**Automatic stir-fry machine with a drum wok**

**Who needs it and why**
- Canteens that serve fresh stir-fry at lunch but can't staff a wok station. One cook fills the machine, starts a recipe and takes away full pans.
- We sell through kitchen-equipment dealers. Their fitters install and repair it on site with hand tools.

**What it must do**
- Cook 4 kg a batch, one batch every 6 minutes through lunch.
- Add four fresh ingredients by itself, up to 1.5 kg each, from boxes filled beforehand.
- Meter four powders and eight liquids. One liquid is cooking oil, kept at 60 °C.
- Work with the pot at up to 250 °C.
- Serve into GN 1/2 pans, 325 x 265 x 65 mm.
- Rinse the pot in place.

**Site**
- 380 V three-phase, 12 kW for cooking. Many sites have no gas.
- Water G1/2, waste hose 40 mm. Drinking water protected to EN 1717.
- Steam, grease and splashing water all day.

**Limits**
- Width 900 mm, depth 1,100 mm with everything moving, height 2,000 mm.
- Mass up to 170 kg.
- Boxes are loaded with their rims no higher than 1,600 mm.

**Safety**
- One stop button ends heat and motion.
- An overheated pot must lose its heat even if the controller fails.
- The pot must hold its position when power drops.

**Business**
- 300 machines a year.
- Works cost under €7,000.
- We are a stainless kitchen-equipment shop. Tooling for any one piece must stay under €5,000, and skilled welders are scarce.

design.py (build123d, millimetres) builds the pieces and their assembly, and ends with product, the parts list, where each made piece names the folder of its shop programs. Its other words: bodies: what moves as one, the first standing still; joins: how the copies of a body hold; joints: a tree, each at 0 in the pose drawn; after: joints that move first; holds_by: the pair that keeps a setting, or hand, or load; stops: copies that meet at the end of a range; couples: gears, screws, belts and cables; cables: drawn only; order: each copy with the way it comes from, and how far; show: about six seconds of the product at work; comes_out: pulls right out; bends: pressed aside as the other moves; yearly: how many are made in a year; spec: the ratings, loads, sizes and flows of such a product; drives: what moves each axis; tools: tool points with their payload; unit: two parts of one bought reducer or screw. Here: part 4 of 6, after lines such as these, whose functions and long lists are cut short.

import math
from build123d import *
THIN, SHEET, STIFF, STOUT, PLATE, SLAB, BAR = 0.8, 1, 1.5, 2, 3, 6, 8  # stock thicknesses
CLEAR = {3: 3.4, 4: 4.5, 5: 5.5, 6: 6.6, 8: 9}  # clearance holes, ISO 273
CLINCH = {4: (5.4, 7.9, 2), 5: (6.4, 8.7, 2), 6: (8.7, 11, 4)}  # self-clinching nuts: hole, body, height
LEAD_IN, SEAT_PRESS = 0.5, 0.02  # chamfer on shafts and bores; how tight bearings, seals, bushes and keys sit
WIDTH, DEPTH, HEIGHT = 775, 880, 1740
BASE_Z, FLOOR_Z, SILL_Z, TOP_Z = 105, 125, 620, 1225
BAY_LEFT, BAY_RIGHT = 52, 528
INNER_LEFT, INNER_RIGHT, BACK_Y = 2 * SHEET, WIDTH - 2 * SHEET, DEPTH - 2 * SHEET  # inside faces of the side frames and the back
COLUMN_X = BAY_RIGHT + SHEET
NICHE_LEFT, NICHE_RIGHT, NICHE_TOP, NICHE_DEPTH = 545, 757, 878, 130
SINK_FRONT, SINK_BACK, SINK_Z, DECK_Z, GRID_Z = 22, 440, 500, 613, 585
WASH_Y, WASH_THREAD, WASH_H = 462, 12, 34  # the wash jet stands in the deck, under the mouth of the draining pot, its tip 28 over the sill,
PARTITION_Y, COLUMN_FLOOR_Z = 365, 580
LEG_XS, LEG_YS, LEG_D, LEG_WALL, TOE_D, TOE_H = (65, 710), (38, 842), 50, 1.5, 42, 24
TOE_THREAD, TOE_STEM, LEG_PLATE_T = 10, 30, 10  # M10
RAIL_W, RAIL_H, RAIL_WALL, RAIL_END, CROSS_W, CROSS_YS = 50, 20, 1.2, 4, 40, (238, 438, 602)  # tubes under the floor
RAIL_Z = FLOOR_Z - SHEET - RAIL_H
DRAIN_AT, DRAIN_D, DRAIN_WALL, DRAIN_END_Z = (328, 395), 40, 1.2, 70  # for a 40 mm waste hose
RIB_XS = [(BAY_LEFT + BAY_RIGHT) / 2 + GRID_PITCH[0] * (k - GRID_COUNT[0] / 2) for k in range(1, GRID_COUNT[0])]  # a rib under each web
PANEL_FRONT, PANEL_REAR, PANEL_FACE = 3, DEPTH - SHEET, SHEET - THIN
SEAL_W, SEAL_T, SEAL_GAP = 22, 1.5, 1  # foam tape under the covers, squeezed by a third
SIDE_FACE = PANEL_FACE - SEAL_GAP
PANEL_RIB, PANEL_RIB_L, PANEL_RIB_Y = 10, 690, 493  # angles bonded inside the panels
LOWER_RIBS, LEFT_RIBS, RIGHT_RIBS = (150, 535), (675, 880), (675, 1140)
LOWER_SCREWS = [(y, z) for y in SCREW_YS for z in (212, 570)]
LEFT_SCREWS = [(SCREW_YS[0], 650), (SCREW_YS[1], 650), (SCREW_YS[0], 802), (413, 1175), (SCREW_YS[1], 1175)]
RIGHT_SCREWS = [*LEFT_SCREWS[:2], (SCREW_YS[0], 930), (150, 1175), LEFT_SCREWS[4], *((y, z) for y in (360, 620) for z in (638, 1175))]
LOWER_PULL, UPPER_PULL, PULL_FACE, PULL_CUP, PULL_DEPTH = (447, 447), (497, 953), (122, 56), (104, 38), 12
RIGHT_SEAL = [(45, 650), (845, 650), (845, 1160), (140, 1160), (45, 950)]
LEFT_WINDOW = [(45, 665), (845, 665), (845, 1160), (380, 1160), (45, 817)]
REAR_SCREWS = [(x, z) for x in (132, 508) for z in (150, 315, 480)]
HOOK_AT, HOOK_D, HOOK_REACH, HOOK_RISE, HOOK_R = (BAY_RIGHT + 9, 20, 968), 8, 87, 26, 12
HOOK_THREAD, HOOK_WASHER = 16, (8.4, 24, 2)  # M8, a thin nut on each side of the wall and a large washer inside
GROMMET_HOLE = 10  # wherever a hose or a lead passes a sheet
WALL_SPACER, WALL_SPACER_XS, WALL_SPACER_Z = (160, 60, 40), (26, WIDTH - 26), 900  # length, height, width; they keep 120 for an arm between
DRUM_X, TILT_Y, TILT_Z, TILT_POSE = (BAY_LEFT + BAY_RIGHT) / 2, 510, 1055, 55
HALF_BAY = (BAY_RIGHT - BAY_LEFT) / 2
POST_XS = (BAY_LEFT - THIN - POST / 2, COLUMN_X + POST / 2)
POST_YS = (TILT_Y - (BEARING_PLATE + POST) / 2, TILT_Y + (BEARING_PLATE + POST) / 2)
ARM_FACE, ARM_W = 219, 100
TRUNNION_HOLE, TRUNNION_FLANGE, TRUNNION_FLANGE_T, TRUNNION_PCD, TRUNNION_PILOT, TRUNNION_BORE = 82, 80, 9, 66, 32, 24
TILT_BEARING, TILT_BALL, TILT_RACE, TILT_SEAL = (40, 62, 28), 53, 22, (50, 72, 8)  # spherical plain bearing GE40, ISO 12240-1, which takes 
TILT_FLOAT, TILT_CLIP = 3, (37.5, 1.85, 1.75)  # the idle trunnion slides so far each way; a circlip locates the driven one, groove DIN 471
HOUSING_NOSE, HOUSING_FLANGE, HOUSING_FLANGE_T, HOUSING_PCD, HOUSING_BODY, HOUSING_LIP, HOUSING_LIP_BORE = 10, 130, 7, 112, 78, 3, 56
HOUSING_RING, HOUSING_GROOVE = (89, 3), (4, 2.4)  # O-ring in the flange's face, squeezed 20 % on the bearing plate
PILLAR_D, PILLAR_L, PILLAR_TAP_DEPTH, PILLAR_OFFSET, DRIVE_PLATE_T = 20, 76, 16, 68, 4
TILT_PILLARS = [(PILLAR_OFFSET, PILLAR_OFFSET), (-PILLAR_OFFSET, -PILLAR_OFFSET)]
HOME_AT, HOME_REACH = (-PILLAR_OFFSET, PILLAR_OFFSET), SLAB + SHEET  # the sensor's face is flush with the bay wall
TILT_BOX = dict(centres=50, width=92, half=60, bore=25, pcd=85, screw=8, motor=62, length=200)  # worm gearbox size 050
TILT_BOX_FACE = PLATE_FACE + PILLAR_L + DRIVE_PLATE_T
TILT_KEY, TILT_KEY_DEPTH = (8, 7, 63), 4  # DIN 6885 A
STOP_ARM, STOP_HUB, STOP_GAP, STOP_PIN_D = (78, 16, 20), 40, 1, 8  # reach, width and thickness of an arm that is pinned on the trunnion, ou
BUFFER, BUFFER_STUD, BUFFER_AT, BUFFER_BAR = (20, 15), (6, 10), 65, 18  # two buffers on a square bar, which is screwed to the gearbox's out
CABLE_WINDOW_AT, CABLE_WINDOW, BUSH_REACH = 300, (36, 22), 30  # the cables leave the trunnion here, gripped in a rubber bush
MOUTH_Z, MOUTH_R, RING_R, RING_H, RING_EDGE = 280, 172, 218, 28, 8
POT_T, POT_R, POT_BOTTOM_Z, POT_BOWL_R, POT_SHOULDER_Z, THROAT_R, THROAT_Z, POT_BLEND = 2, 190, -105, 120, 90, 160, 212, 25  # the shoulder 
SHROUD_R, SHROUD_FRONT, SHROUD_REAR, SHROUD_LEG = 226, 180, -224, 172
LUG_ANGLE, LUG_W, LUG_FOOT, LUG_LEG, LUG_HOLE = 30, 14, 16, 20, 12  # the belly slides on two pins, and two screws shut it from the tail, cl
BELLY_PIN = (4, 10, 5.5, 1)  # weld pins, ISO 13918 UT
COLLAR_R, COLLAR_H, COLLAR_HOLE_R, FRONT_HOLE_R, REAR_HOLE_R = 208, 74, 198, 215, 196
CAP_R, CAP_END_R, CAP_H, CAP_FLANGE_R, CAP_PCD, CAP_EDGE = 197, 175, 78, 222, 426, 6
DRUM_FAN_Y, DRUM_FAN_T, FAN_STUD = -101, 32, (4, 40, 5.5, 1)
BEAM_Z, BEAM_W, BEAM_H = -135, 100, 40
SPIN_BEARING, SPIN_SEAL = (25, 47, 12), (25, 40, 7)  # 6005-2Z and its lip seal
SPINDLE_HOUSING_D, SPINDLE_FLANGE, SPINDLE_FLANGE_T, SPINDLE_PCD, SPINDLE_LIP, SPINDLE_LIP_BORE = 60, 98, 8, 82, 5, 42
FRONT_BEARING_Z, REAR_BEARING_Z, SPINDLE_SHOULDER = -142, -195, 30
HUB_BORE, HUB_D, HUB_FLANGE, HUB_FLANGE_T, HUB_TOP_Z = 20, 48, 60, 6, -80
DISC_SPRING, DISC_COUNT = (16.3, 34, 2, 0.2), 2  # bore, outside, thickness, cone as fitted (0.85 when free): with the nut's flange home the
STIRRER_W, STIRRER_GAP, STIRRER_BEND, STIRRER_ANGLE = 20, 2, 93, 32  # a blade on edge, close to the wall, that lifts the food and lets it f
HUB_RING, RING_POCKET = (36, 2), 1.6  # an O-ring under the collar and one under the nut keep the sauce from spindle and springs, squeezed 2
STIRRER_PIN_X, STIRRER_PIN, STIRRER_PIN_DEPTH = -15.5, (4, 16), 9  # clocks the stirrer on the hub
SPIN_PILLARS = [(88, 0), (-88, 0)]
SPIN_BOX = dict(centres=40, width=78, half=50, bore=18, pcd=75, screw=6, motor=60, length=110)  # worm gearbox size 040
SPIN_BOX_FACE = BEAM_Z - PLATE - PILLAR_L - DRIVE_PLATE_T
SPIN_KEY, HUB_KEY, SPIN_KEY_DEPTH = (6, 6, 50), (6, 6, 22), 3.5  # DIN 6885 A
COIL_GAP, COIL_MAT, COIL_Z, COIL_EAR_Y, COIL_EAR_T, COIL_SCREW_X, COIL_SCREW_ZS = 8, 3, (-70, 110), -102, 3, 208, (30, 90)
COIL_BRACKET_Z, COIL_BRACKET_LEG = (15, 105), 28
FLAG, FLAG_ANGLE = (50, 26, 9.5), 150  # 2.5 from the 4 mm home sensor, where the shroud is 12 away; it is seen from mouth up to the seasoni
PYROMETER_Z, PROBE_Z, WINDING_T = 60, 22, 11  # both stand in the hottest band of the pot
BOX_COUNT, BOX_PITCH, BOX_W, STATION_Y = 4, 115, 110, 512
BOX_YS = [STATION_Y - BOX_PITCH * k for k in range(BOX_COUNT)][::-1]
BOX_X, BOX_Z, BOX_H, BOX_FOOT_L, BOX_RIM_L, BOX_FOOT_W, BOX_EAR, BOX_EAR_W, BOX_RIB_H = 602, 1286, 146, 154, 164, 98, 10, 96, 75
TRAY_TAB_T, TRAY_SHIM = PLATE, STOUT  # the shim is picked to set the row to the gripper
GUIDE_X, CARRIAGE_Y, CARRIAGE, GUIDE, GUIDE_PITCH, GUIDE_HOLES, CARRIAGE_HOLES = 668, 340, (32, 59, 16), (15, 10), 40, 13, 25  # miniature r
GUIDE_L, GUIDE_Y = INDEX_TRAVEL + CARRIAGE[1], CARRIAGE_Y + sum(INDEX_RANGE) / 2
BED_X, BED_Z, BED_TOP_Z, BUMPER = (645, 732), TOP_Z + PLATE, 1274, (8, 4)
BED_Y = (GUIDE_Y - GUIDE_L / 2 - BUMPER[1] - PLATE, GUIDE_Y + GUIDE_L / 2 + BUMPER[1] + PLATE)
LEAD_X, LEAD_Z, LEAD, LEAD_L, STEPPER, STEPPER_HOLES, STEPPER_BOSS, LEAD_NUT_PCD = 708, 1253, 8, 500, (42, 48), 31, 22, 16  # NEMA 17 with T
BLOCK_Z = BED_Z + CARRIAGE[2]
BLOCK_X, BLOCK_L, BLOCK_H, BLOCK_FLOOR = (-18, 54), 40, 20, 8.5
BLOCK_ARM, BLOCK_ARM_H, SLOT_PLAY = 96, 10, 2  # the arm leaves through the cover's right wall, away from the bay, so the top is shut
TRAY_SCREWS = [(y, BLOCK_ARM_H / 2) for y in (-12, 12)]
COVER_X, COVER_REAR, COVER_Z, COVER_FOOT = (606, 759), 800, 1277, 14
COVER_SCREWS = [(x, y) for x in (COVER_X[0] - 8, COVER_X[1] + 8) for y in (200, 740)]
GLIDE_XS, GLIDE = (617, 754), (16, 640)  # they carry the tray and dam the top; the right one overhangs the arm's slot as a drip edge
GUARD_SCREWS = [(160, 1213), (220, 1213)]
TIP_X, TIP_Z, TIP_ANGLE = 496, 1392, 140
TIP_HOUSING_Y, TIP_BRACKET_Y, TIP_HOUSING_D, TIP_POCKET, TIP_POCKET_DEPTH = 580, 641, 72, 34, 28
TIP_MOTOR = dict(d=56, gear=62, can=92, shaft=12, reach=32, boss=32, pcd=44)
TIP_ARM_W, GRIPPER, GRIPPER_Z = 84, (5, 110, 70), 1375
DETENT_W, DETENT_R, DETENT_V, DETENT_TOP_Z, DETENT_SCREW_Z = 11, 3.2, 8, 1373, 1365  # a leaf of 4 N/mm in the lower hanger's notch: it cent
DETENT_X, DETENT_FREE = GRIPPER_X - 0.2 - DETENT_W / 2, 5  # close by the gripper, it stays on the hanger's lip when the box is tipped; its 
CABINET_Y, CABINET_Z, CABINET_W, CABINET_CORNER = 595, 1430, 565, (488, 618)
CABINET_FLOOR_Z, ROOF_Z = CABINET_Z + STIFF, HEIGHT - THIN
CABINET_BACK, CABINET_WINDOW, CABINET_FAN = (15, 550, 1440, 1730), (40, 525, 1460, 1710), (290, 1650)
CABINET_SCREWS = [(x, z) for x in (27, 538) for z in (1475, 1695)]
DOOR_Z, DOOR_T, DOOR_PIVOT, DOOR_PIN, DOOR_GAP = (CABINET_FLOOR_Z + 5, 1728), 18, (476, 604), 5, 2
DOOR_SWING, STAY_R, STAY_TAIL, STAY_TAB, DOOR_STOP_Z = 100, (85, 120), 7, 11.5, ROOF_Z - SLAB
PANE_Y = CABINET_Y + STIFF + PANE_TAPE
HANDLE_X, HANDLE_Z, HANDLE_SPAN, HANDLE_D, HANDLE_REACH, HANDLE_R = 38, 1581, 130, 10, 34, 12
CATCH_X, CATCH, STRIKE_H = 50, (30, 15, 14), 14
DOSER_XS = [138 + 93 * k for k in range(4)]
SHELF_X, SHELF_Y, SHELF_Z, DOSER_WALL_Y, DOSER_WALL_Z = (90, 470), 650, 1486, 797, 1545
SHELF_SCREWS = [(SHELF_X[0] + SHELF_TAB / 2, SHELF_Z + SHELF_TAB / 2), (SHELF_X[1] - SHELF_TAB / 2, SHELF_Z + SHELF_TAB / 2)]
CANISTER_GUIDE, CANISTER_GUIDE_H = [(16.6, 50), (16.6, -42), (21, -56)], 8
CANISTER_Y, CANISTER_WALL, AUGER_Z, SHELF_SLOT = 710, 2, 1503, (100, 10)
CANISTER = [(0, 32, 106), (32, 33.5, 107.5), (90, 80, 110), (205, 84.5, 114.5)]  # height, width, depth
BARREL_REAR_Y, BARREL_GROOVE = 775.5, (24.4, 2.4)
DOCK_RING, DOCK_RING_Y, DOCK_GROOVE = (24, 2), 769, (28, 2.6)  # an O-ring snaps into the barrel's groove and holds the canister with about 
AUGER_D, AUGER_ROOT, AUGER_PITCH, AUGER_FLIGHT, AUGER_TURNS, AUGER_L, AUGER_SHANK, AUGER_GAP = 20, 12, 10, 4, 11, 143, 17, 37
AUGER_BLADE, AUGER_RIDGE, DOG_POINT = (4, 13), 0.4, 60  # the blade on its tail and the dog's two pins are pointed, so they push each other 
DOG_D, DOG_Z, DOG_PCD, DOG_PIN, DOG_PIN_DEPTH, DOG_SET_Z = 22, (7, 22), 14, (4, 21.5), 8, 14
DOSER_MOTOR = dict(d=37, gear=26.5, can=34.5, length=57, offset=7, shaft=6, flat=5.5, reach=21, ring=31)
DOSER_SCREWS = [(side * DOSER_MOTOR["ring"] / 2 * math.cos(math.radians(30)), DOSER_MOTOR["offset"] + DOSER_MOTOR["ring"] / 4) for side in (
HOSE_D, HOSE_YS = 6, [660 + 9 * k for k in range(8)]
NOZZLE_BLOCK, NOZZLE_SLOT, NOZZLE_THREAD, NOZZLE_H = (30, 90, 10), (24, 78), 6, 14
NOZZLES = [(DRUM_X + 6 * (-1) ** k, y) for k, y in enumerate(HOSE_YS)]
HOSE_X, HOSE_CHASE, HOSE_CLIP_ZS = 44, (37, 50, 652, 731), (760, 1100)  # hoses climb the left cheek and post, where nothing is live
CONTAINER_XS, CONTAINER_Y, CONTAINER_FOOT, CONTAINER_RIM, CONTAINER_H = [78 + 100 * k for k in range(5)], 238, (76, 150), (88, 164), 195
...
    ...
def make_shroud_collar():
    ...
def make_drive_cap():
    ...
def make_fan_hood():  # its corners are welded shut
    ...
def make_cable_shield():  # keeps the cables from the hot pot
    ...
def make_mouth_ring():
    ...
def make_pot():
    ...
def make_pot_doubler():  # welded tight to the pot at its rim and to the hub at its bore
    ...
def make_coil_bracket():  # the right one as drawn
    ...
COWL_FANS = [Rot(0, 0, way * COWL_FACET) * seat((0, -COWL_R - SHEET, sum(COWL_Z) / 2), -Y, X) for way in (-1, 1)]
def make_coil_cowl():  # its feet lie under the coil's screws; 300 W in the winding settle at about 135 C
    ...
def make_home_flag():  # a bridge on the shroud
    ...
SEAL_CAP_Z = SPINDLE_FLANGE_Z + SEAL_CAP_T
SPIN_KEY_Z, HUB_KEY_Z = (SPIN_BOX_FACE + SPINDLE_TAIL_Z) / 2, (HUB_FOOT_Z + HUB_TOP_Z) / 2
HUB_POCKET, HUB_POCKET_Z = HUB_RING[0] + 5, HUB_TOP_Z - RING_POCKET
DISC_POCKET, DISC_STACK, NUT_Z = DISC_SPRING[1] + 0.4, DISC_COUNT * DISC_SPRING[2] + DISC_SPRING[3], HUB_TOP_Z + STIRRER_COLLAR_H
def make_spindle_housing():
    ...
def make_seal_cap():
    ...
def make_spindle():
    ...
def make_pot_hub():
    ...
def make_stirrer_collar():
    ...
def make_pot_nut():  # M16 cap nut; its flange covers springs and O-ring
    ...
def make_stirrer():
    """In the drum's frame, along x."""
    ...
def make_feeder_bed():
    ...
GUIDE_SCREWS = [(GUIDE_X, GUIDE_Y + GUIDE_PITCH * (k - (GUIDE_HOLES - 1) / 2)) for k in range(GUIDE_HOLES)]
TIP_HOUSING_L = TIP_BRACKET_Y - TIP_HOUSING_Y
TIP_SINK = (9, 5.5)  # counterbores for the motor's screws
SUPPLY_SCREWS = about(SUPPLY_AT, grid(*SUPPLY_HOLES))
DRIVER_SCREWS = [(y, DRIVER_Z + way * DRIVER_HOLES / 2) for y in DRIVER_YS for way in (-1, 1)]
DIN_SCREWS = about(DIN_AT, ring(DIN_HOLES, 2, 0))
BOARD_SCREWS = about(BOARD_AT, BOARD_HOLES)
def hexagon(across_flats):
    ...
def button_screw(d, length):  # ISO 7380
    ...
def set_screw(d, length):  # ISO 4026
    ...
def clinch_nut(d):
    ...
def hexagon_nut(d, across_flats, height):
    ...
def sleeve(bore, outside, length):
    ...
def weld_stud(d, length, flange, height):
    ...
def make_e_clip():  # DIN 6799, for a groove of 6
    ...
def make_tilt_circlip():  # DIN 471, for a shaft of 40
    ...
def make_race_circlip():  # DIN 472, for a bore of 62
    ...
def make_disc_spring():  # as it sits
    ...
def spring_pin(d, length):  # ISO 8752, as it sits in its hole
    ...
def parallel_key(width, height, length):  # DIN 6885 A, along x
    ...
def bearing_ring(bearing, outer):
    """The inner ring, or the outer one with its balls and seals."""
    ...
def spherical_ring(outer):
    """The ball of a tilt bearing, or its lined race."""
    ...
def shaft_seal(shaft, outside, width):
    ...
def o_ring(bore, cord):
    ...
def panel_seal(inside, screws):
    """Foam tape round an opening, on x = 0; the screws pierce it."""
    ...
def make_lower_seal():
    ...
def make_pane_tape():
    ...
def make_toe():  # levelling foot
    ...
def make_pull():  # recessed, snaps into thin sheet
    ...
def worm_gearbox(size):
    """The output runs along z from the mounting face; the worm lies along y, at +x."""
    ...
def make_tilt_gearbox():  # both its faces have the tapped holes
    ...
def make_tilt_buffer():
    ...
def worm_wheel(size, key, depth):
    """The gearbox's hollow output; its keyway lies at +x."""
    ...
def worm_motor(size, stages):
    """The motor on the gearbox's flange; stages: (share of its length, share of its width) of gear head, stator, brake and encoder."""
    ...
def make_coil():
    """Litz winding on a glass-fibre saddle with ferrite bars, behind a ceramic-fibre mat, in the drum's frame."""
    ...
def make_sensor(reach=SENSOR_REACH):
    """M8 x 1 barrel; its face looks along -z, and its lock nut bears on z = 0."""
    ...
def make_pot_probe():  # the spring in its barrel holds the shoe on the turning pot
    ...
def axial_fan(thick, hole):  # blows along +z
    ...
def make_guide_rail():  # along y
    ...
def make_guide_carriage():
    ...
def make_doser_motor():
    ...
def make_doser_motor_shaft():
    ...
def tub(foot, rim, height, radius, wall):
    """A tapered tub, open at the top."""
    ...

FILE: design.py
def make_container():
    with BuildPart() as container:
        add(tub(CONTAINER_FOOT, CONTAINER_RIM, CONTAINER_H, 12, CONTAINER_WALL))
        with BuildSketch(level(CONTAINER_H - 6)):
            RectangleRounded(CONTAINER_RIM[0] + 6, CONTAINER_RIM[1] + 6, 15)
        extrude(amount=8)
        with BuildSketch(level(CONTAINER_H - 6)):  # the grip at its front
            Span(-28, 28, -CONTAINER_RIM[1] / 2 - 12, 2 - CONTAINER_RIM[1] / 2, 6)
        extrude(amount=3)
        with BuildSketch(level(CONTAINER_H + 2)):  # the lid's sunk middle
            RectangleRounded(CONTAINER_RIM[0] - 14, CONTAINER_RIM[1] - 14, 8)
        extrude(amount=-5, mode=CUT)
        with Locations((0, 0, CONTAINER_H - 6)):
            Cylinder(8, 18, align=UP)
            Cylinder(4, 18, align=UP, mode=CUT)
    return container.part


def make_foot_filter():  # weighs the suction hose down
    with BuildPart() as foot:
        revolve(turned([(0, 0), (FILTER_D, 0, 4), (FILTER_D, FILTER_H - 6, 5), (HOSE_D, FILTER_H - 6), (HOSE_D, FILTER_H), (0, FILTER_H)]))
    return foot.part


def make_hose_coupling():  # its stem stays in the neck; a thumb parts the halves, and both shut
    with BuildPart() as coupling:
        revolve(turned([(0, -10), (8.1, -10, LEAD_IN), (8.1, 0), (16, 0), (16, 20, 2), (4.5, 20), (4.5, COUPLING_L, LEAD_IN), (0, COUPLING_L)]))
        with Locations((0, -8, 10)):
            Box(9, 5, 8)
    return coupling.part


def make_nozzle():  # barbed, with a duckbill in its tip
    with BuildPart() as nozzle:
        revolve(turned([(0, -18), (3, -18), (4.5, -12), (4.5, -NOZZLE_BLOCK[2]), (NOZZLE_THREAD, -NOZZLE_BLOCK[2], LEAD_IN), (NOZZLE_THREAD, 0), (4, 0), (4, 10), (5, 10), (3.6, NOZZLE_H), (0, NOZZLE_H)]))
        extrude(hexagon(8), 4)
    return nozzle.part


WASH_TAIL = 26


def make_wash_nozzle():
    with BuildPart() as nozzle:
        revolve(turned([(0, -WASH_TAIL), (8, -WASH_TAIL, 1), (8, -12), (WASH_THREAD, -12), (WASH_THREAD, 0), (20, 0), (20, 2), (12, 2), (12, WASH_H, 2), (2, WASH_H), (2, WASH_H - 3), (0, WASH_H - 3)]))
        extrude(hexagon(14), 8)
    return nozzle.part


def jar(diameter, height):
    with BuildPart() as body:
        revolve(turned([(0, 0), (diameter - 6, 0, 3), (diameter - 2, height - 14), (diameter + 2, height - 14), (diameter + 2, height, 2), (16, height), (16, height + 10), (8, height + 10), (8, height - 2),
                        (diameter - 6, height - 2), (diameter - 10, 3), (0, 3)]))
    return body.part


def make_pan():  # EN 631, GN 1/2
    with BuildPart() as pan:
        add(tub(PAN_FOOT, (PAN[0] - 26, PAN[1] - 26), PAN_H, 28, 0.8))
        with BuildSketch(level(PAN_H - 0.8)):
            RectangleRounded(*PAN, 22)
            RectangleRounded(PAN[0] - 27.4, PAN[1] - 27.4, 27.3, mode=CUT)
        extrude(amount=0.8)
    return pan.part


def make_strainer():
    with BuildPart() as basket:
        revolve(turned([(0, -40), (33, -40), (36, 0), (60, 0), (60, 1), (34, 1), (31, -39), (0, -39)]))
        with Locations(*[(x, y, -40) for x, y in [(0, 0), *ring(12, 6), *ring(24, 12)]]):
            Cylinder(2, 4, mode=CUT)
    return basket.part


def panel_unit(head, height, thread, depth, bevel=1):
    """A button, lamp or knob on a threaded barrel."""
    with BuildPart() as unit:
        revolve(turned([(0, -depth), (thread - 2, -depth), (thread - 2, -14), (thread, -14), (thread, 0), (head, 0), (head, height, bevel), (0, height)]))
    return unit.part


def make_tank_thermostat():  # a knob with a skirt
    with BuildPart() as unit:
        add(panel_unit(36, 6, BUTTON_THREAD, 30, 2))
        revolve(turned([(0, 6), (24, 6), (22, 18, 2), (0, 18)]))
    return unit.part


def make_stop_button():
    with BuildPart() as button:
        revolve(turned([(0, -13), (STOP_THREAD, -13), (STOP_THREAD, 0), (29.5, 0), (29.5, 11, 1), (18, 11), (18, 20), (30, 20, 1.5), (30, 37, 5), (0, 37)]))
    return button.part


def make_stop_contacts():
    with BuildPart() as contacts:
        with Locations((0, 0, -13)):
            Box(29.5, 29.5, 6, align=DOWN)
            Box(20, 38, 34, align=DOWN)
    return contacts.part


def make_stop_guard():
    with BuildPart() as guard:
        revolve(turned([(STOP_THREAD + 0.3, 0), (52, 0), (58, 36), (53, 36), (48, 2), (STOP_THREAD + 0.3, 2)]))
        with Locations((0, 0, 14)):
            Box(60, 22, 30, align=UP, mode=CUT)
    return guard.part


def make_screen():
    with BuildPart() as screen:
        with BuildSketch():
            RectangleRounded(*SCREEN[:2], 10)
        extrude(amount=SCREEN[2])
        Box(*SCREEN_BODY, align=DOWN)
        with Locations((0, 0, SCREEN[2])):
            Box(SCREEN_GLASS[0] + 2.4, SCREEN_GLASS[1] + 2.4, 1, align=DOWN, mode=CUT)
        with Locations(*grid(*SCREEN_HOLES)):
            Cylinder(2, SCREEN[2] - 0.4, align=UP, mode=CUT)
    return screen.part


def make_screen_glass():
    with BuildPart() as glass:
        with Locations((0, 0, SCREEN[2])):
            Box(*SCREEN_GLASS, 1, align=DOWN)
    return glass.part


GUN_X = 513
GUN_PLACE = Pos(GUN_X, HOSE_OUT + 10, HOOK_AT[2])  # the gun is drawn about the top of its grip, level with the hook
GUN_GRIP, GUN_CLIP_X = 122, -20


def make_gun():
    rod = HOOK_AT[1] - GUN_PLACE.position.Y
    with BuildPart() as gun:
        revolve(turned([(0, -GUN_GRIP), (24, -GUN_GRIP, 3), (28, -GUN_GRIP + 30), (20, -30), (24, -8), (0, -8)]))
        with BuildSketch(front(12)):
            Outline([(-12, -14), (12, -14), (12, 4), (-24, 54), (-44, 40), (-12, -2)])
        extrude(amount=24)
        with BuildSketch(side(GUN_CLIP_X - 4)):  # the clip that hangs on the hook
            Outline([(0, 14), (0, 26), (rod + 7, 8), (rod + 7, -7), (rod - 7, -7), (rod - 7, 4)])
            Holes(HOOK_D, [(rod, 0)])
            Span(rod - HOOK_D / 2 + 0.4, rod + HOOK_D / 2 - 0.4, -8, 0, mode=CUT)
        extrude(amount=8)
    return gun.part


def make_gun_trigger():
    with BuildPart() as trigger:
        with BuildSketch(front(6)):
            Outline([(12, 4), (12, -14), (15, -30), (18, -80), (20, -112), (30, -112), (29, -70), (24, -20)])
        extrude(amount=12)
    return trigger.part


def make_gun_nozzle():
    with BuildPart() as nozzle:
        with BuildSketch(Plane((-34, 0, 47), z_dir=(-14, 0, 20))):
            Circle(7)
        extrude(amount=16)
    return nozzle.part


TAP_L = 108


def make_tap():
    """Wall elbow with a mini ball valve, and a hose union with check valve and vacuum breaker, G1/2."""
    with BuildPart() as tap:
        revolve(turned([(0, -16), (TAP_THREAD, -16), (TAP_THREAD, 0), (30, 0), (30, 4), (20, 4), (20, 10 - HOSE_OUT, 3), (0, 10 - HOSE_OUT)]))
        with Locations(Plane((0, 0, -HOSE_OUT), z_dir=X)):
            Cylinder(8, TAP_L, align=UP)
            with Locations((0, 0, 28)):
                Cylinder(11, 34, align=UP)
            with Locations((0, 0, TAP_L)):
                Cylinder(11, 38, align=DOWN)
        with Locations((45, 8, -HOSE_OUT)):
            Box(8, 24, 8, align=(Align.CENTER, Align.MIN, Align.CENTER))
    return tap.part


def make_water_valve():
    """Inlet tee with a solenoid valve for the wash jet; the G1/2 inlet points down."""
    with BuildPart() as valve:
        revolve(turned([(0, -VALVE_TAIL), (TAP_THREAD, -VALVE_TAIL), (TAP_THREAD, 0), (34, 0), (34, 45), (12, 45), (12, 60), (0, 60)]))
        with Locations((35, 0, 26)):
            Box(44, 30, 26)
        with Locations((38, 0, 39)):
            Box(30, 30, 36, align=UP)
        with Locations(Plane((57, 0, 26), z_dir=X)):
            Cylinder(3, 12, align=UP)
    return valve.part


def make_backflow_preventer():
    """Two check valves with a vented room between them; the G1/2 inlet points down, and so does the vent, at +y."""
    socket = PREVENTER_H - VALVE_TAIL - 2
    with BuildPart() as valve:
        revolve(turned([(0, -34), (TAP_THREAD, -34), (TAP_THREAD, 0), (32, 0), (32, 12), (28, 12), (28, 28), (36, 32), (36, 58), (28, 62), (28, PREVENTER_H), (TAP_THREAD, PREVENTER_H), (TAP_THREAD, socket), (0, socket)]))
        with Locations(Plane((0, 0, PREVENTER_H / 2), z_dir=Y)):
            Cylinder(6, PREVENTER_VENT + 6, align=UP)
        with Locations((0, PREVENTER_VENT, PREVENTER_H / 2)):
            Cylinder(5, 20, align=DOWN)
    return valve.part


def make_hose_clip():  # a comb for the eight hoses, on the left wall
    reach = BAY_LEFT - THIN - HOSE_X
    with BuildPart() as clip:
        with BuildSketch():
            Span(-HOSE_D / 3, reach, HOSE_YS[0] - HOSE_D, HOSE_YS[-1] + HOSE_D)
            Holes(HOSE_D, [(0, y) for y in HOSE_YS])
        extrude(amount=15)
    return clip.part


def make_small_gland():  # M12 x 1.5, for leads of 3 to 6.5
    with BuildPart() as gland:
        revolve(turned([(0, -8), (SMALL_GLAND, -8), (SMALL_GLAND, 0), (14, 0), (14, 15, 2), (0, 15)]))
        extrude(hexagon(15), 4)
        Hole(2)
    return gland.part


def make_gland():  # M25 x 1.5
    with BuildPart() as gland:
        revolve(turned([(0, -11), (25, -11), (25, 0), (28, 0), (28, 30, 4), (0, 30)]))
        extrude(hexagon(30), 7)
        Hole(7.1)
    return gland.part


def make_grommet():
    with BuildPart() as grommet:
        rim, barb = GROMMET_HOLE + 4, GROMMET_HOLE + 1.2
        revolve(turned([(6.4, 2), (rim, 2, 0.8), (rim, 0), (GROMMET_HOLE, 0), (GROMMET_HOLE, -SHEET), (barb, -SHEET), (barb, -SHEET - 2, 1), (6.4, -SHEET - 2)]))
    return grommet.part


def make_cord_bush():
    hole, flats = CORD_BUSH_HOLE
    with BuildPart() as bush:
        revolve(turned([(6, 0), (hole - 0.2, 0), (hole - 0.2, -SHEET), (hole + 1, -SHEET), (hole - 1.8, -9.6), (6, -9.6)]))
        Box(2 * hole, flats - 0.2, 2 * hole, mode=Mode.INTERSECT)
        with BuildSketch():
            Circle(7.5)
            Rectangle(15, flats + 2.4, mode=Mode.INTERSECT)
            Circle(3, mode=CUT)
        extrude(amount=6.4)
    return bush.part


def make_cable_grip():  # a slit rubber insert that grips each cable
    with BuildPart() as grip:
        rim = HOLDER_HOLE + 4
        revolve(turned([(0, 4), (rim, 4, 1), (rim, 0), (HOLDER_HOLE, 0), (HOLDER_HOLE, -STOUT), (rim, -STOUT), (rim, -STOUT - 4, 1.5), (0, -STOUT - 4)]))
        for diameter, at in DRUM_CABLES.values():
            with Locations(at):
                Hole(diameter / 2)
    return grip.part


def window_x(z):
    """Where a cable that lies at this height in the trunnion leaves it."""
    return CABLE_WINDOW_AT + 3 + 1.2 * z


def make_cable_bush():  # slit rubber, in the drum's frame: it lines the trunnion's window and grips each cable
    length, width = CABLE_WINDOW
    with BuildPart() as bush:
        for grow, z, mode in ((0.2, -BUSH_REACH, Mode.ADD), (-4, 6 - BUSH_REACH, CUT)):
            with BuildSketch(level(z)):
                with Locations((CABLE_WINDOW_AT, 0)):
                    SlotOverall(length + grow, width + grow)
            extrude(amount=-z, mode=mode)
        with BuildSketch(side(CABLE_WINDOW_AT)):
            Circle(TRUNNION_BORE / 2)
        extrude(amount=length, both=True, mode=CUT)
        for diameter, (y, z) in DRUM_CABLES.values():
            with Locations((window_x(z), y, -BUSH_REACH)):
                Cylinder(diameter / 2, 6, align=UP, mode=CUT)
    return bush.part


def make_catch():
    with BuildPart() as catch:
        Box(*CATCH, align=UP)
        Box(CATCH[0] + 22, CATCH[1], 2, align=UP)
        with Locations(*ring(CATCH[0] + 12, 2, 0)):
            Hole(CLEAR[4] / 2)
    return catch.part


def make_tank_handle():  # folding chest handle
    with BuildPart() as handle:
        with BuildSketch():
            RectangleRounded(88, 34, 4)
            Holes(CLEAR[4], grid(*TANK_HANDLE_HOLES))
        extrude(amount=2)
        with BuildSketch(level(1)):
            Span(-50, 50, -30, 21, 8)
            Span(-43, 43, -23, 14, 3, CUT)
        extrude(amount=7)
    return handle.part


def make_lid_knob():
    with BuildPart() as knob:
        revolve(turned([(4, 0), (12, 0), (12, 8), (22, 10), (22, 20, 3), (0, 20), (0, 9), (4, 9)]))
    return knob.part


TANK_PORT_H = PUMP_Z - PUMP_PORT - FLOOR_Z - TANK_H - SHEET


def make_tank_port():  # bulkhead elbow M12 x 1 with a dip tube
    with BuildPart() as port:
        revolve(turned([(0, DIP_Z - TANK_H - SHEET), (8, DIP_Z - TANK_H - SHEET), (8, -12), (12, -12), (12, 0), (20, 0), (20, 6), (14, 6), (14, TANK_PORT_H + 7, 2), (0, TANK_PORT_H + 7)]))
        with Locations(Plane((0, 0, TANK_PORT_H), z_dir=Y)):
            Cylinder(6, 20, align=UP)
            with Locations((0, 0, 20)):
                Cylinder(4, 11, align=DOWN, mode=CUT)
    return port.part


TANK_PLUG_L = 45


def make_tank_plug():  # with its coupling ring, on the socket's flange
    with BuildPart() as plug:
        revolve(turned([(0, 3), (23, 3), (23, 18, 1), (18, 18), (18, 35), (10, TANK_PLUG_L), (0, TANK_PLUG_L)]))
    return plug.part


def make_heater():
    with BuildPart() as heater:
        revolve(turned([(0, -24), (12, -24), (12, -14), (HEATER_THREAD, -14), (HEATER_THREAD, 0), (28, 0), (28, 4), (14, 4), (14, HEATER_L, 2), (0, HEATER_L)]))
    return heater.part


def make_generator():
    with BuildPart() as generator:
        Box(*GENERATOR, align=UP)
        with BuildSketch():
            Rectangle(GENERATOR_HOLES[0] + 14, GENERATOR[1])
            Holes(CLEAR[4], grid(*GENERATOR_HOLES))
        extrude(amount=2)
        with BuildSketch(front(GENERATOR[1] / 2)):  # its two fans
            Holes(120, [(-72, GENERATOR[2] / 2), (72, GENERATOR[2] / 2)], Mode.ADD)
            Holes(44, [(-72, GENERATOR[2] / 2), (72, GENERATOR[2] / 2)])
        extrude(amount=20, mode=CUT)
        for way in (-1, 1):
            with BuildSketch(side(way * GENERATOR[0] / 2)):
                Holes(4, DRIP_SCREWS, Mode.ADD)
            extrude(amount=-way * GENERATOR_TAP, mode=CUT)
    return generator.part


def make_supply():
    with BuildPart() as supply:
        Box(*SUPPLY, align=UP)
        with Locations((-SUPPLY[0] / 2, 0, SUPPLY[2])):
            Box(34, SUPPLY[1] - 10, 36, mode=CUT)  # terminals
        with Locations((50, 0, SUPPLY[2])):
            Cylinder(29, 4, mode=CUT)
        with Locations(*grid(*SUPPLY_HOLES)):
            Cylinder(2, 5, align=UP, mode=CUT)
    return supply.part


def make_driver():
    with BuildPart() as driver:
        Box(DRIVER[0], DRIVER[1], PLATE, align=UP)
        Box(DRIVER[0], DRIVER[1] - 22, DRIVER[2], align=UP)
        with Locations(*ring(DRIVER_HOLES, 2, 90)):
            Hole(CLEAR[4] / 2)
    return driver.part


DIN_RAIL = (35, 7.5)  # EN 60715


def make_din_rail():
    width, height = DIN_RAIL
    with BuildPart() as rail:
        extrude(side(-DIN_L / 2) * folded([(-width / 2, height - SHEET), (-13.5, height - SHEET), (-13.5, 0), (13.5, 0), (13.5, height - SHEET), (width / 2, height - SHEET)], SHEET, 0.8), DIN_L)
        with Locations(*ring(DIN_HOLES, 2, 0)):
            Hole(CLEAR[4] / 2)
    return rail.part


def din_module(width, height, depth):
    """Switchgear that snaps on the rail."""
    with BuildPart() as module:
        with BuildSketch(side(-width / 2)):
            Span(-height / 2, height / 2, 4, 0.7 * depth)
            Span(-22, 22, 0.7 * depth, depth)
            Span(-DIN_RAIL[0] / 2 + 0.6, DIN_RAIL[0] / 2 - 0.6, 4, DIN_RAIL[1], mode=CUT)
            Span(-DIN_RAIL[0] / 2, DIN_RAIL[0] / 2, DIN_RAIL[1] - SHEET, DIN_RAIL[1], mode=CUT)
        extrude(amount=width)
    return module.part


def standoff(d, across_flats, height):  # male and female
    with BuildPart() as piece:
        extrude(hexagon(across_flats), height)
        Cylinder(d / 2, 6, align=DOWN)
        with Locations((0, 0, height)):
            Hole(d / 2, 6)
    return piece.part


# ================================================================ places
DRUM = Pos(DRUM_X, TILT_Y, TILT_Z) * Rot(TILT_POSE, 0, 0)
SPIN = DRUM * Rot(0, 0, STIRRER_ANGLE)
HOUSINGS = [seat((DRUM_X + way * (HALF_BAY + wall + SLAB), TILT_Y, TILT_Z), X * way, Y) for way, wall in ((-1, THIN), (1, SHEET))]
TRUNNIONS = [DRUM * seat((way * ARM_FACE, 0, 0), X * way, Y) for way in (-1, 1)]
TILT_DRIVE = seat((DRUM_X + TILT_BOX_FACE, TILT_Y, TILT_Z), X, -Z)
TILT_STOP = TILT_DRIVE * Pos(BUFFER_BAR_X, 0, TILT_BOX["width"])
SPIN_DRIVE = DRUM * seat((0, 0, SPIN_BOX_FACE), -Z, -X)
CAP = DRUM * Pos(0, 0, SHROUD_REAR - STIFF - CAP_H)
DRUM_FAN = CAP * Pos(0, DRUM_FAN_Y)
BOXES = [Pos(BOX_X, y, BOX_Z) for y in BOX_YS]
BLOCK = Pos(GUIDE_X, CARRIAGE_Y, BLOCK_Z)
GLIDES = [Pos(x, COVER_REAR - 20 - GLIDE[1] / 2, COVER_Z) for x in GLIDE_XS]
STEPPER_PLACE = seat((LEAD_X, BED_Y[1], LEAD_Z), -Y, X)
LEAD_NUT = seat((LEAD_X, CARRIAGE_Y + BLOCK_L / 2, LEAD_Z), Y, X)
TIP_DRIVE = seat((TIP_X, TIP_BRACKET_Y + PLATE, TIP_Z), -Y, -X)
DOSERS = [seat((x, DOSER_WALL_Y + STOUT, AUGER_Z), -Y, X) for x in DOSER_XS]
DOCKS = [doser * Pos(0, 0, STOUT) for doser in DOSERS]
DOGS = [doser * Rot(0, 0, math.degrees(math.asin((AUGER_BLADE[0] + DOG_PIN[0]) / DOG_PCD)) - 90) for doser in DOSERS]  # turned until the pins drive the blade, clockwise as seen from the spout
TIPPER = Pos(TIP_X, STATION_Y, TIP_Z)
DETENT_SCREW = seat((DETENT_X, STATION_Y - TIP_ARM_W / 2, DETENT_SCREW_Z), -Y)
PUMPS = [seat((x, PARTITION_Y, PUMP_Z), -Y, X) for x in PUMP_XS]
OIL = Pos(*TANK_AT)
TANK_UNITS = [OIL * seat((x, TANK_FACE, TANK_CONTROL_Z), -Y) for x, _ in TANK_CONTROLS]
HEATER = OIL * seat((HEATER_AT[0], TANK_DRY + SHEET + HEATER_SEAL[2], HEATER_AT[1]), Y)
TANK_PORT = OIL * Pos(0, TANK_PORT_Y, TANK_H + SHEET)
TANK_INLET = seat((TANK_SOCKET[0], PARTITION_Y, TANK_SOCKET[1]), -Y)
NECK_Z = FLOOR_Z + CONTAINER_H + 12
COUPLINGS = [*(Pos(x, CONTAINER_Y, NECK_Z) for x in CONTAINER_XS), TANK_PORT * seat((0, 20, TANK_PORT_H), Y, X)]
BUTTONS = [seat((x, 0, BUTTON_Z), -Y, X) for x in (POWER_X, KNOB_X, RESET_X, STOP_X)]
TAP, INLET, GLAND = seat((TAP_AT[0], 0, TAP_AT[1]), -Y, X), Pos(*WATER_AT, FLOOR_Z), seat((*GLAND_AT, FLOOR_Z - SHEET), -Z)
WATER = INLET * Pos(0, 0, PREVENTER_H) * Rot(0, 0, -90)
PLINTH = Pos(*GENERATOR_AT, FLOOR_Z + PLINTH_H)
FEEDER_GLANDS = [Pos(*at, TOP_Z) for at in FEEDER_LEADS]
PAN_EYE = seat((COLUMN_X, *PAN_SENSOR), X)
PYROMETER, PROBE = (DRUM * seat((0, -POT_R - POT_T - COIL_GAP - WINDING_T, z), -Y) for z in (PYROMETER_Z, PROBE_Z))
COIL_FANS = [DRUM * fan for fan in COWL_FANS]
FANS = [seat((COLUMN_FAN[0], BACK_Y, COLUMN_FAN[1]), -Y, X), seat((CABINET_FAN[0], DEPTH - SHEET, CABINET_FAN[1]), -Y, X)]
EARTHS = [seat((GEAR_X, *FRAME_EARTH), X), DRUM * seat((SHROUD_R - THIN, *DRUM_EARTH), -X), OIL * seat((TANK_EARTH[0], TANK_DRY, TANK_EARTH[1]), -Y),
          OIL * seat((TANK_FRONT_EARTH[0], TANK_FACE + SHEET, TANK_FRONT_EARTH[1]), Y)]
CABLE_GRIP = Pos(*HOLDER_AT, HOLDER_Z) * Rot(0, 0, -90)
GROMMETS = {
    "Partition-1": [seat((x, PARTITION_Y, DELIVERY_Z), -Y) for x in PUMP_XS],
    "Niche-1": [seat((at[0], NICHE_DEPTH - THIN, JAR_HOSE_Z), -Y) for at, _, _ in JARS],
    "Column floor-1": [Pos(x, JAR_HOSE_Y, COLUMN_FLOOR_Z + THIN) for x in JAR_HOSE_XS],
    "Right wall-1": [seat((BAY_RIGHT, *TIP_LEAD), -X)],
}
PULLS = [seat((x, *at), X * way, Y * way) for x, way in ((SIDE_FACE, -1), (WIDTH - SIDE_FACE, 1)) for at in (LOWER_PULL, UPPER_PULL)]
PANEL_RIBS = [Pos(x, PANEL_RIB_Y, z) * Rot(0, 0, turn) for x, turn, zs in ((SIDE_FACE + THIN, 0, LOWER_RIBS + LEFT_RIBS), (WIDTH - SIDE_FACE - THIN, 180, LOWER_RIBS + RIGHT_RIBS)) for z in zs]


def on_gear(at, lift=0):
    return seat((GEAR_FACE + lift, *at), X, Y)


def on_tip(y):
    return seat((TIP_X, y, TIP_Z), Y, X)


def behind(place, thick=SHEET):
    """On the far side of a wall, facing the other way."""
    return place * Pos(0, 0, -thick) * Rot(180, 0, 0)


def pattern(place, points, lift=0):
    return [place * Pos(u, v, lift) for u, v in points]


# M4 button heads in self-clinching nuts: the sheet that has the nuts, the grip, the screws' seats
COVERS = {
    "plinth": ("Floor-1", SHEET, pattern(PLINTH, grid(*GENERATOR_HOLES), -PLINTH_H)),
    "left": ("Left frame-1", THIN + SEAL_GAP + SHEET, [seat((SIDE_FACE, *at), -X) for at in LOWER_SCREWS + LEFT_SCREWS]),
    "right": ("Right frame-1", THIN + SEAL_GAP + SHEET, [seat((WIDTH - SIDE_FACE, *at), X) for at in LOWER_SCREWS + RIGHT_SCREWS]),
    "back": ("Back-1", THIN + SHEET, [seat((x, DEPTH - PANEL_FACE, z), Y) for x, z in REAR_SCREWS + CABINET_SCREWS]),
    "guard": ("Right wall-1", STOUT + SHEET, [seat((BAY_RIGHT - STOUT, *at), -X) for at in GUARD_SCREWS]),
    "feeder": ("Console-1", THIN + SHEET, [Pos(*at, TOP_Z + THIN) for at in COVER_SCREWS]),
    "catch": ("Cabinet floor-1", 2 + STIFF, [Pos(*at, CABINET_FLOOR_Z + 2) for at in CATCH_SCREWS]),
    "shelf": ("Doser wall-1", SHEET + STOUT, [seat((x, DOSER_WALL_Y - SHEET, z), -Y) for x, z in SHELF_SCREWS]),
    "tank handle": ("Tank front-1", 2 + SHEET, pattern(OIL * seat((0, TANK_FACE, TANK_HANDLE_Z), -Y, X), grid(*TANK_HANDLE_HOLES), 2)),
    "belly": ("Shroud rear-1", 2 * STIFF, [DRUM * lug * Pos(-LUG_HOLE, 0) for lug in LUGS[2:]]),
    "cap": ("Shroud rear-1", THIN + STIFF, [DRUM * seat((*at, SHROUD_REAR - STIFF - THIN), -Z) for at in ring(CAP_PCD)]),
    "tank": ("Tank shell-1", SHEET + THIN + SHEET, [OIL * seat((way * TANK_EDGE, *at), X * way) for way in (-1, 1) for at in TANK_SCREWS]),
    "tank plate": ("Tank front-1", THIN + SHEET, pattern(OIL * seat((0, TANK_FACE, TANK_PLATE_Z), -Y, X), TANK_PLATE_SCREWS, THIN)),
    "drivers": ("Gear plate-1", PLATE + STOUT, [on_gear(at, PLATE) for at in DRIVER_SCREWS]),
    "rail": ("Gear plate-1", SHEET + STOUT, [on_gear(at, SHEET) for at in DIN_SCREWS]),
    **{f"coil {k}": (f"Coil bracket-{k}", SHEET + COIL_EAR_T + STIFF, [DRUM * seat((way * COIL_SCREW_X, COIL_EAR_Y - COIL_EAR_T - SHEET, z), -Y) for z in COIL_SCREW_ZS]) for k, way in ((1, 1), (2, -1))},
}
# every fastener's seats, by its use
SEATS = {
    "Cover screw": {
        **{use: seats for use, (_, grip, seats) in COVERS.items() if grip <= 4 and use != "plinth"},
        "generator": pattern(PLINTH, grid(*GENERATOR_HOLES), 2),
        "drip hood": [PLINTH * seat((way * (GENERATOR[0] / 2 + THIN), *at), X * way) for way in (-1, 1) for at in DRIP_SCREWS],
        "supply": [behind(on_gear(at), STOUT) for at in SUPPLY_SCREWS],
        "screen": [behind(place) for place in pattern(CONSOLE_SLOPE.location, grid(*SCREEN_HOLES))]},
    "Cover nut": {use: [behind(place, grip) for place in seats] for use, (_, grip, seats) in COVERS.items()},
    "Unit screw": {
        "pumps": [behind(place, THIN) for pump in PUMPS for place in pattern(pump, ring(PUMP_HOLES, 2, 0))],
        **{use: seats for use, (_, grip, seats) in COVERS.items() if grip > 4},
        "handle": [seat((HANDLE_X, PANE_Y + PLATE, HANDLE_Z + way * HANDLE_SPAN / 2), Y) for way in (-1, 1)],
        "knob": [behind(OIL * Pos(0, TANK_KNOB_Y, TANK_H + SHEET))],
        "detent": [DETENT_SCREW]},
    "Lock nut": {"drum fan": pattern(DRUM_FAN, grid(FAN_HOLES, FAN_HOLES), FAN_STUD[3] + DRUM_FAN_T), "detent": [behind(DETENT_SCREW, STOUT + THIN)]},

    "Fan screw": {use: [behind(place, wall) for fan in fans for place in pattern(fan, grid(FAN_HOLES, FAN_HOLES))]
                  for use, fans, wall in (("column", FANS[:1], SHEET), ("cabinet", FANS[1:], THIN), ("coil", COIL_FANS, SHEET))},
    "Plinth post": {"plinth": COVERS["plinth"][2]},
    "Tray screw": {"tray": [BLOCK * seat((BLOCK_ARM + TRAY_SHIM + TRAY_TAB_T, *at), X) for at in TRAY_SCREWS]},
    "Trunnion screw": {"both": [place for trunnion in TRUNNIONS for place in pattern(trunnion, ring(TRUNNION_PCD), TRUNNION_FLANGE_T)]},
    "Housing screw": {"tilt": [place for housing in HOUSINGS for place in pattern(housing, ring(HOUSING_PCD, 4, 0), HOUSING_FLANGE_T)]},
    "Gearbox screw": {"spin box": [behind(place, DRIVE_PLATE_T) for place in pattern(SPIN_DRIVE, ring(SPIN_BOX["pcd"]))]},
    "Drive screw": {
        "tilt box": [behind(place, DRIVE_PLATE_T) for place in pattern(TILT_DRIVE, ring(TILT_BOX["pcd"]))],
        "tilt pillars": pattern(HOUSINGS[1], TILT_PILLARS, PILLAR_L + DRIVE_PLATE_T),
        "spin pillars": pattern(SPIN_DRIVE, SPIN_PILLARS)},
    "Buffer screw": {"tilt stop": pattern(TILT_STOP, BUFFER_SCREWS, BUFFER_BAR)},
    "Spindle screw": {"spindle": pattern(DRUM, ring(SPINDLE_PCD), SEAL_CAP_Z)},
    "Spindle nut": {"spindle": [behind(place, PLATE) for place in pattern(DRUM, ring(SPINDLE_PCD), BEAM_Z)]},
    "Rail screw": {"rail": [Pos(*at, BED_Z + GUIDE[1] - 4.5) for at in GUIDE_SCREWS], "nut": pattern(LEAD_NUT, ring(LEAD_NUT_PCD, 2, 0), 3.5)},
    "Block screw": {"block": pattern(BLOCK, grid(CARRIAGE_HOLES, CARRIAGE_HOLES), BLOCK_FLOOR)},
    "Motor screw": {
        "stepper": pattern(STEPPER_PLACE, grid(STEPPER_HOLES, STEPPER_HOLES), PLATE),
        "dosers": [place for doser in DOSERS for place in pattern(doser, DOSER_SCREWS, STOUT)],
        "board": [on_gear(at, STANDOFF_H + BOARD_T) for at in BOARD_SCREWS]},
    "Standoff": {"board": [on_gear(at) for at in BOARD_SCREWS]},
    "Tip screw": {"tip": pattern(TIP_DRIVE, ring(TIP_MOTOR["pcd"]), PLATE + TIP_HOUSING_L - TIP_SINK[1])},
}


def fitted(kind, piece):
    return [place * piece for seats in SEATS[kind].values() for place in seats]


def at_each(places, piece):
    return [place * piece for place in places]


if __name__ == "__main__":
    assembly = Compound(children=[
        make_floor(),  # Floor
        *at_each([seat((x, RAIL_END, RAIL_Z + RAIL_H / 2), Y, X) for x in LEG_XS], make_floor_rail()),  # Floor rail
        *at_each([seat((LEG_XS[0] + RAIL_W / 2, y, RAIL_Z + RAIL_H / 2), X, Y) for y in CROSS_YS], make_cross_rail()),  # Cross rail
        *at_each([Pos(x, y, TOE_H + LEG_PLATE_T) for x in LEG_XS for y in LEG_YS], make_leg()),  # Leg
        *at_each([Pos(x, y, TOE_H) for x in LEG_XS for y in LEG_YS], make_leg_plate()),  # Leg plate
        *at_each([Pos(x, y) for x in LEG_XS for y in LEG_YS], make_toe()),  # Toe
        *at_each([Pos(x, y, FLOOR_Z) for x in POST_XS for y in POST_YS], make_post()),  # Post
        HOUSINGS[0] * Pos(0, 0, -SLAB) * make_bearing_plate(),  # Bearing plate
        HOUSINGS[1] * Pos(0, 0, -SLAB) * make_drive_bearing_plate(),  # Drive bearing plate
        *at_each(pattern(HOUSINGS[1], TILT_PILLARS) + pattern(SPIN_DRIVE, SPIN_PILLARS, -PILLAR_L - DRIVE_PLATE_T), make_pillar()),  # Pillar
        make_partition(),  # Partition
        make_left_wall(),  # Left wall
        make_right_wall(),  # Right wall
        make_sink(),  # Sink
        Pos(*DRAIN_AT, DRAIN_END_Z) * make_drain_pipe(),  # Drain pipe
        make_column_floor(),  # Column floor
        make_niche(),  # Niche
        make_left_frame(),  # Left frame
        make_right_frame(),  # Right frame
        make_front(),  # Front
        make_back(),  # Back
        *at_each([Pos(x, BACK_Y + SHEET, WALL_SPACER_Z) for x in WALL_SPACER_XS], make_wall_spacer()),  # Wall spacer
        make_cheek_cap(),  # Cheek cap
        make_console(),  # Console
        Pos(*HOOK_AT) * Rot(90, 0, 0) * make_gun_hook(),  # Gun hook
        *at_each([seat((BAY_RIGHT, *HOOK_AT[1:]), -X), seat((COLUMN_X + HOOK_WASHER[2], *HOOK_AT[1:]), X)], hexagon_nut(HOOK_D, 13, 4)),  # Hook nut
        seat((COLUMN_X, *HOOK_AT[1:]), X) * sleeve(*HOOK_WASHER),  # Hook washer
        *at_each([Pos(SIDE_FACE, 0), Pos(WIDTH - SIDE_FACE - THIN, 0)], make_lower_panel()),  # Lower panel
        Pos(SIDE_FACE, 0) * make_left_panel(),  # Left panel
        Pos(WIDTH - SIDE_FACE - THIN, 0) * make_right_panel(),  # Right panel
        *at_each(PANEL_RIBS, make_panel_rib()),  # Panel rib
        *at_each([Pos(SHEET - SEAL_T, 0), Pos(WIDTH - SHEET, 0)], make_lower_seal()),  # Lower seal
        Pos(SHEET - SEAL_T, 0) * panel_seal(LEFT_WINDOW, LEFT_SCREWS),  # Left seal
        Pos(WIDTH - SHEET, 0) * panel_seal(RIGHT_SEAL, RIGHT_SCREWS),  # Right seal
        make_rear_panel(),  # Rear panel
        *at_each(PULLS, make_pull()),  # Pull
        make_grid(),  # Grid
        *at_each([Pos(x, 0) for x in RIB_XS], make_grid_rib()),  # Grid rib
        Pos(*DRAIN_AT, SINK_Z) * make_strainer(),  # Strainer
        Pos(*PAN_AT, GRID_Z) * make_pan(),  # Pan
        Pos(*PAN_AT, GRID_Z) * make_pan_stop(),  # Pan stop
        WASH * make_wash_nozzle(),  # Wash nozzle

        make_cabinet_left(),  # Cabinet left
        make_cabinet_right(),  # Cabinet right
        make_cabinet_post(),  # Cabinet post
        make_cabinet_floor(),  # Cabinet floor
        make_roof(),  # Roof
        make_cabinet_back(),  # Cabinet back
        make_doser_shelf(),  # Doser shelf
        make_doser_wall(),  # Doser wall
        *at_each([Pos(x, CANISTER_Y, SHELF_Z + CANISTER_GUIDE_H / 2) * Rot(0, turn, 0) for x in DOSER_XS for turn in (0, 180)], make_canister_guide()),  # Canister guide
        *at_each(DOCKS, make_dock()),  # Dock
        *at_each([dock * Pos(0, 0, DOCK_RING_Z) for dock in DOCKS], o_ring(*DOCK_RING)),  # Dock O-ring
        Pos(DRUM_X, NOZZLE_Y, CABINET_Z) * make_nozzle_block(),  # Nozzle block
        *at_each([Pos(*at, CABINET_Z) for at in NOZZLES], make_nozzle()),  # Nozzle
        make_door(),  # Door
        Pos(*DOOR_PIVOT, DOOR_Z[1] - STIFF) * Rot(0, 0, 180 - DOOR_SWING) * make_door_stay(),  # Door stay
        make_door_stop(),  # Door stop
        make_pane_tape(),  # Pane tape
        make_pane(),  # Pane
        seat((HANDLE_X, PANE_Y, HANDLE_Z), X, Z) * make_door_handle(),  # Door handle
        seat((CATCH_X, CATCH_Y, DOOR_Z[0] + STRIKE_H / 2), -Y, X) * make_strike(),  # Strike
        Pos(CATCH_X, CATCH_Y + CATCH[1] / 2, CABINET_FLOOR_Z) * make_catch(),  # Catch
        seat((*DOOR_PIVOT, DOOR_STOP_Z), -Z) * make_door_pin(),  # Door pin
        Pos(*DOOR_PIVOT, CABINET_FLOOR_Z) * clinch_nut(5),  # Pivot nut
        seat((*DOOR_PIVOT, CABINET_Z), -Z) * button_screw(5, 12),  # Pivot screw
        Pos(*DOOR_PIVOT, CABINET_FLOOR_Z + CLINCH[5][2]) * sleeve(5.2, 10, DOOR_Z[0] - CABINET_FLOOR_Z - CLINCH[5][2]),  # Pivot spacer
        *at_each([Pos(x, CANISTER_Y, SHELF_Z) for x in DOSER_XS], make_canister()),  # Canister
        *at_each([Pos(x, CANISTER_Y, SHELF_Z + CANISTER[-1][0]) for x in DOSER_XS], make_canister_lid()),  # Canister lid
        *at_each([seat((x, BARREL_REAR_Y, AUGER_Z), -Y, X) for x in DOSER_XS], make_barrel()),  # Barrel
        *at_each([doser * Pos(0, 0, AUGER_GAP) for doser in DOSERS], make_auger()),  # Auger
        *at_each([doser * Pos(0, 0, AUGER_GAP + AUGER_CLIP_Z + 0.05) for doser in DOSERS], make_e_clip()),  # Auger clip
        *at_each(DOSERS, make_doser_motor()),  # Doser motor
        *at_each(DOGS, make_doser_motor_shaft()),  # Doser motor shaft
        *at_each(DOGS, make_dog()),  # Dog
        *at_each([place for dog in DOGS for place in pattern(dog, DOG_PINS, DOG_Z[1] - DOG_PIN_DEPTH)], make_dog_pin()),  # Dog pin
        *at_each([dog * seat((DOSER_MOTOR["flat"] - DOSER_MOTOR["shaft"] / 2 + 8, 0, DOG_SET_Z), X) for dog in DOGS], set_screw(DOG_SET, 8)),  # Dog screw

        *at_each(HOUSINGS, make_tilt_housing()),  # Tilt housing
        *at_each([place * Pos(0, 0, HOUSING_GROOVE[1] / 2) for place in HOUSINGS], o_ring(*HOUSING_RING)),  # Housing O-ring
        *at_each([place * Pos(0, 0, TILT_FLOAT) for place in HOUSINGS], spherical_ring(True)),  # Tilt bearing outer ring
        *at_each([place * Pos(0, 0, TILT_FLOAT) for place in HOUSINGS], spherical_ring(False)),  # Tilt bearing inner ring
        *at_each([place * Pos(0, 0, RACE_CLIP_Z + 0.1) for place in HOUSINGS], make_race_circlip()),  # Race circlip
        *at_each([place * Pos(0, 0, -HOUSING_NOSE) for place in HOUSINGS], shaft_seal(*TILT_SEAL)),  # Tilt seal
        TRUNNIONS[0] * make_idle_trunnion(),  # Idle trunnion
        TRUNNIONS[1] * make_drive_trunnion(),  # Drive trunnion
        TRUNNIONS[1] * Pos(0, 0, TILT_CLIP_Z + 0.05) * make_tilt_circlip(),  # Tilt circlip
        DRUM * make_cable_bush(),  # Cable bush
        TRUNNIONS[1] * seat((0, TILT_KEY_DEPTH - TILT_BOX["bore"] / 2, TILT_KEY_AT), -Y, Z) * parallel_key(*TILT_KEY),  # Tilt key
        HOUSINGS[1] * Pos(0, 0, PILLAR_L) * make_tilt_torque_plate(),  # Tilt torque plate
        TILT_DRIVE * make_tilt_gearbox(),  # Tilt gearbox
        TRUNNIONS[1] * Pos(0, 0, TILT_BOX_FACE - ARM_FACE) * Rot(0, 0, -90) * worm_wheel(TILT_BOX, TILT_KEY, TILT_KEY_DEPTH),  # Tilt worm wheel
        TILT_DRIVE * worm_motor(TILT_BOX, [(0.25, 0.85), (0.43, 1), (0.2, 0.88), (0.12, 0.6)]),  # Tilt motor
        TRUNNIONS[1] * Pos(0, 0, STOP_ARM_Z) * Rot(0, 0, 90 - TILT_MIDDLE) * make_stop_arm(),  # Stop arm
        TRUNNIONS[1] * seat((0, -STOP_HUB / 2, STOP_PIN_Z), Y) * spring_pin(STOP_PIN_D, STOP_HUB),  # Stop pin
        TILT_STOP * make_buffer_bar(),  # Buffer bar
        *at_each([TILT_STOP * seat((-BUFFER_BAR / 2, y, BUFFER_BAR / 2), -X) for y in BUFFER_YS], make_tilt_buffer()),  # Tilt buffer

        *at_each([DRUM * Pos(-ARM_FACE, 0), DRUM * Pos(ARM_INSIDE, 0)], make_cradle_arm()),  # Cradle arm
        DRUM * make_cradle_beam(),  # Cradle beam
        DRUM * make_shroud(),  # Shroud
        DRUM * make_belly(),  # Belly
        *at_each([DRUM * lug for lug in LUGS], make_belly_lug()),  # Belly lug
        *at_each([DRUM * seat((*at, SHROUD_FRONT), -Z) for at in LUG_HOLES], weld_stud(*BELLY_PIN)),  # Belly pin
        DRUM * make_shroud_front(),  # Shroud front
        DRUM * make_shroud_rear(),  # Shroud rear
        DRUM * seat((0, 0, SHROUD_FRONT + SHEET + COLLAR_H), -Z) * make_shroud_collar(),  # Shroud collar
        CAP * make_drive_cap(),  # Drive cap
        CAP * Pos(0, 0, -THIN) * Rot(0, 180, 0) * make_fan_hood(),  # Fan hood
        *at_each(pattern(DRUM_FAN, grid(FAN_HOLES, FAN_HOLES)), weld_stud(*FAN_STUD)),  # Fan stud
        DRUM_FAN * Pos(0, 0, FAN_STUD[3]) * axial_fan(DRUM_FAN_T, CLEAR[4]),  # Drum fan
        DRUM * make_cable_shield(),  # Cable shield
        *at_each([DRUM, DRUM * Pos(0, 0, sum(COIL_BRACKET_Z)) * Rot(0, 180, 0)], make_coil_bracket()),  # Coil bracket
        DRUM * seat((SHROUD_R, 0, 0), X, Y) * Rot(0, 0, FLAG_ANGLE - 90) * Pos(0, math.hypot(*HOME_AT)) * make_home_flag(),  # Home flag
        DRUM * make_coil(),  # Coil
        PYROMETER * make_sensor(),  # Pyrometer
        PROBE * make_pot_probe(),  # Pot probe
        DRUM * make_coil_cowl(),  # Coil cowl
        *at_each([behind(fan, -FAN_T) for fan in COIL_FANS], axial_fan(FAN_T, 3.7)),  # Coil fan
        DRUM * make_spindle_housing(),  # Spindle housing
        DRUM * make_seal_cap(),  # Seal cap
        DRUM * Pos(0, 0, SEAL_CAP_Z - SPIN_SEAL[2]) * shaft_seal(*SPIN_SEAL),  # Spindle seal
        *at_each([DRUM * Pos(0, 0, z) for z in (FRONT_BEARING_Z, REAR_BEARING_Z)], bearing_ring(SPIN_BEARING, True)),  # Spindle bearing outer ring
        *at_each([DRUM * Pos(0, 0, z) for z in (FRONT_BEARING_Z, REAR_BEARING_Z)], bearing_ring(SPIN_BEARING, False)),  # Spindle bearing inner ring
        SPIN * make_spindle(),  # Spindle
        SPIN * seat((SPIN_BOX["bore"] / 2 - SPIN_KEY_DEPTH, 0, SPIN_KEY_Z), X, Z) * parallel_key(*SPIN_KEY),  # Spin key
        SPIN * seat((HUB_BORE / 2 - SPIN_KEY_DEPTH, 0, HUB_KEY_Z), X, Z) * parallel_key(*HUB_KEY),  # Hub key
        SPIN_DRIVE * Pos(0, 0, -DRIVE_PLATE_T) * make_spin_torque_plate(),  # Spin torque plate
        SPIN_DRIVE * worm_gearbox(SPIN_BOX),  # Spin gearbox
        SPIN * seat((0, 0, SPIN_BOX_FACE), -Z, X) * worm_wheel(SPIN_BOX, SPIN_KEY, SPIN_KEY_DEPTH),  # Spin worm wheel
        SPIN_DRIVE * worm_motor(SPIN_BOX, [(0.85, 1), (0.15, 0.8)]),  # Spin motor
        SPIN * make_pot_hub(),  # Pot hub
        SPIN * Pos(STIRRER_PIN_X, 0, HUB_POCKET_Z - STIRRER_PIN_DEPTH + 1) * spring_pin(*STIRRER_PIN),  # Stirrer pin
        SPIN * make_pot(),  # Pot
        SPIN * Pos(0, 0, POT_BOTTOM_Z) * make_pot_doubler(),  # Pot doubler
        SPIN * seat((0, 0, MOUTH_Z - STIFF), -Z) * make_mouth_ring(),  # Mouth ring
        *at_each([SPIN * Pos(0, 0, z - RING_POCKET / 2) for z in (HUB_TOP_Z, NUT_Z)], o_ring(*HUB_RING)),  # Hub O-ring
        *at_each([SPIN * Pos(0, 0, NUT_Z - DISC_STACK + k * DISC_SPRING[2]) for k in range(DISC_COUNT)], make_disc_spring()),  # Disc spring
        SPIN * Pos(0, 0, HUB_TOP_Z) * make_stirrer_collar(),  # Stirrer collar
        SPIN * make_stirrer(),  # Stirrer
        SPIN * Pos(0, 0, NUT_Z) * make_pot_nut(),  # Pot nut

        make_feeder_bed(),  # Feeder bed
        Pos(GUIDE_X, GUIDE_Y, BED_Z) * make_guide_rail(),  # Guide rail
        Pos(GUIDE_X, CARRIAGE_Y, BED_Z) * make_guide_carriage(),  # Guide carriage
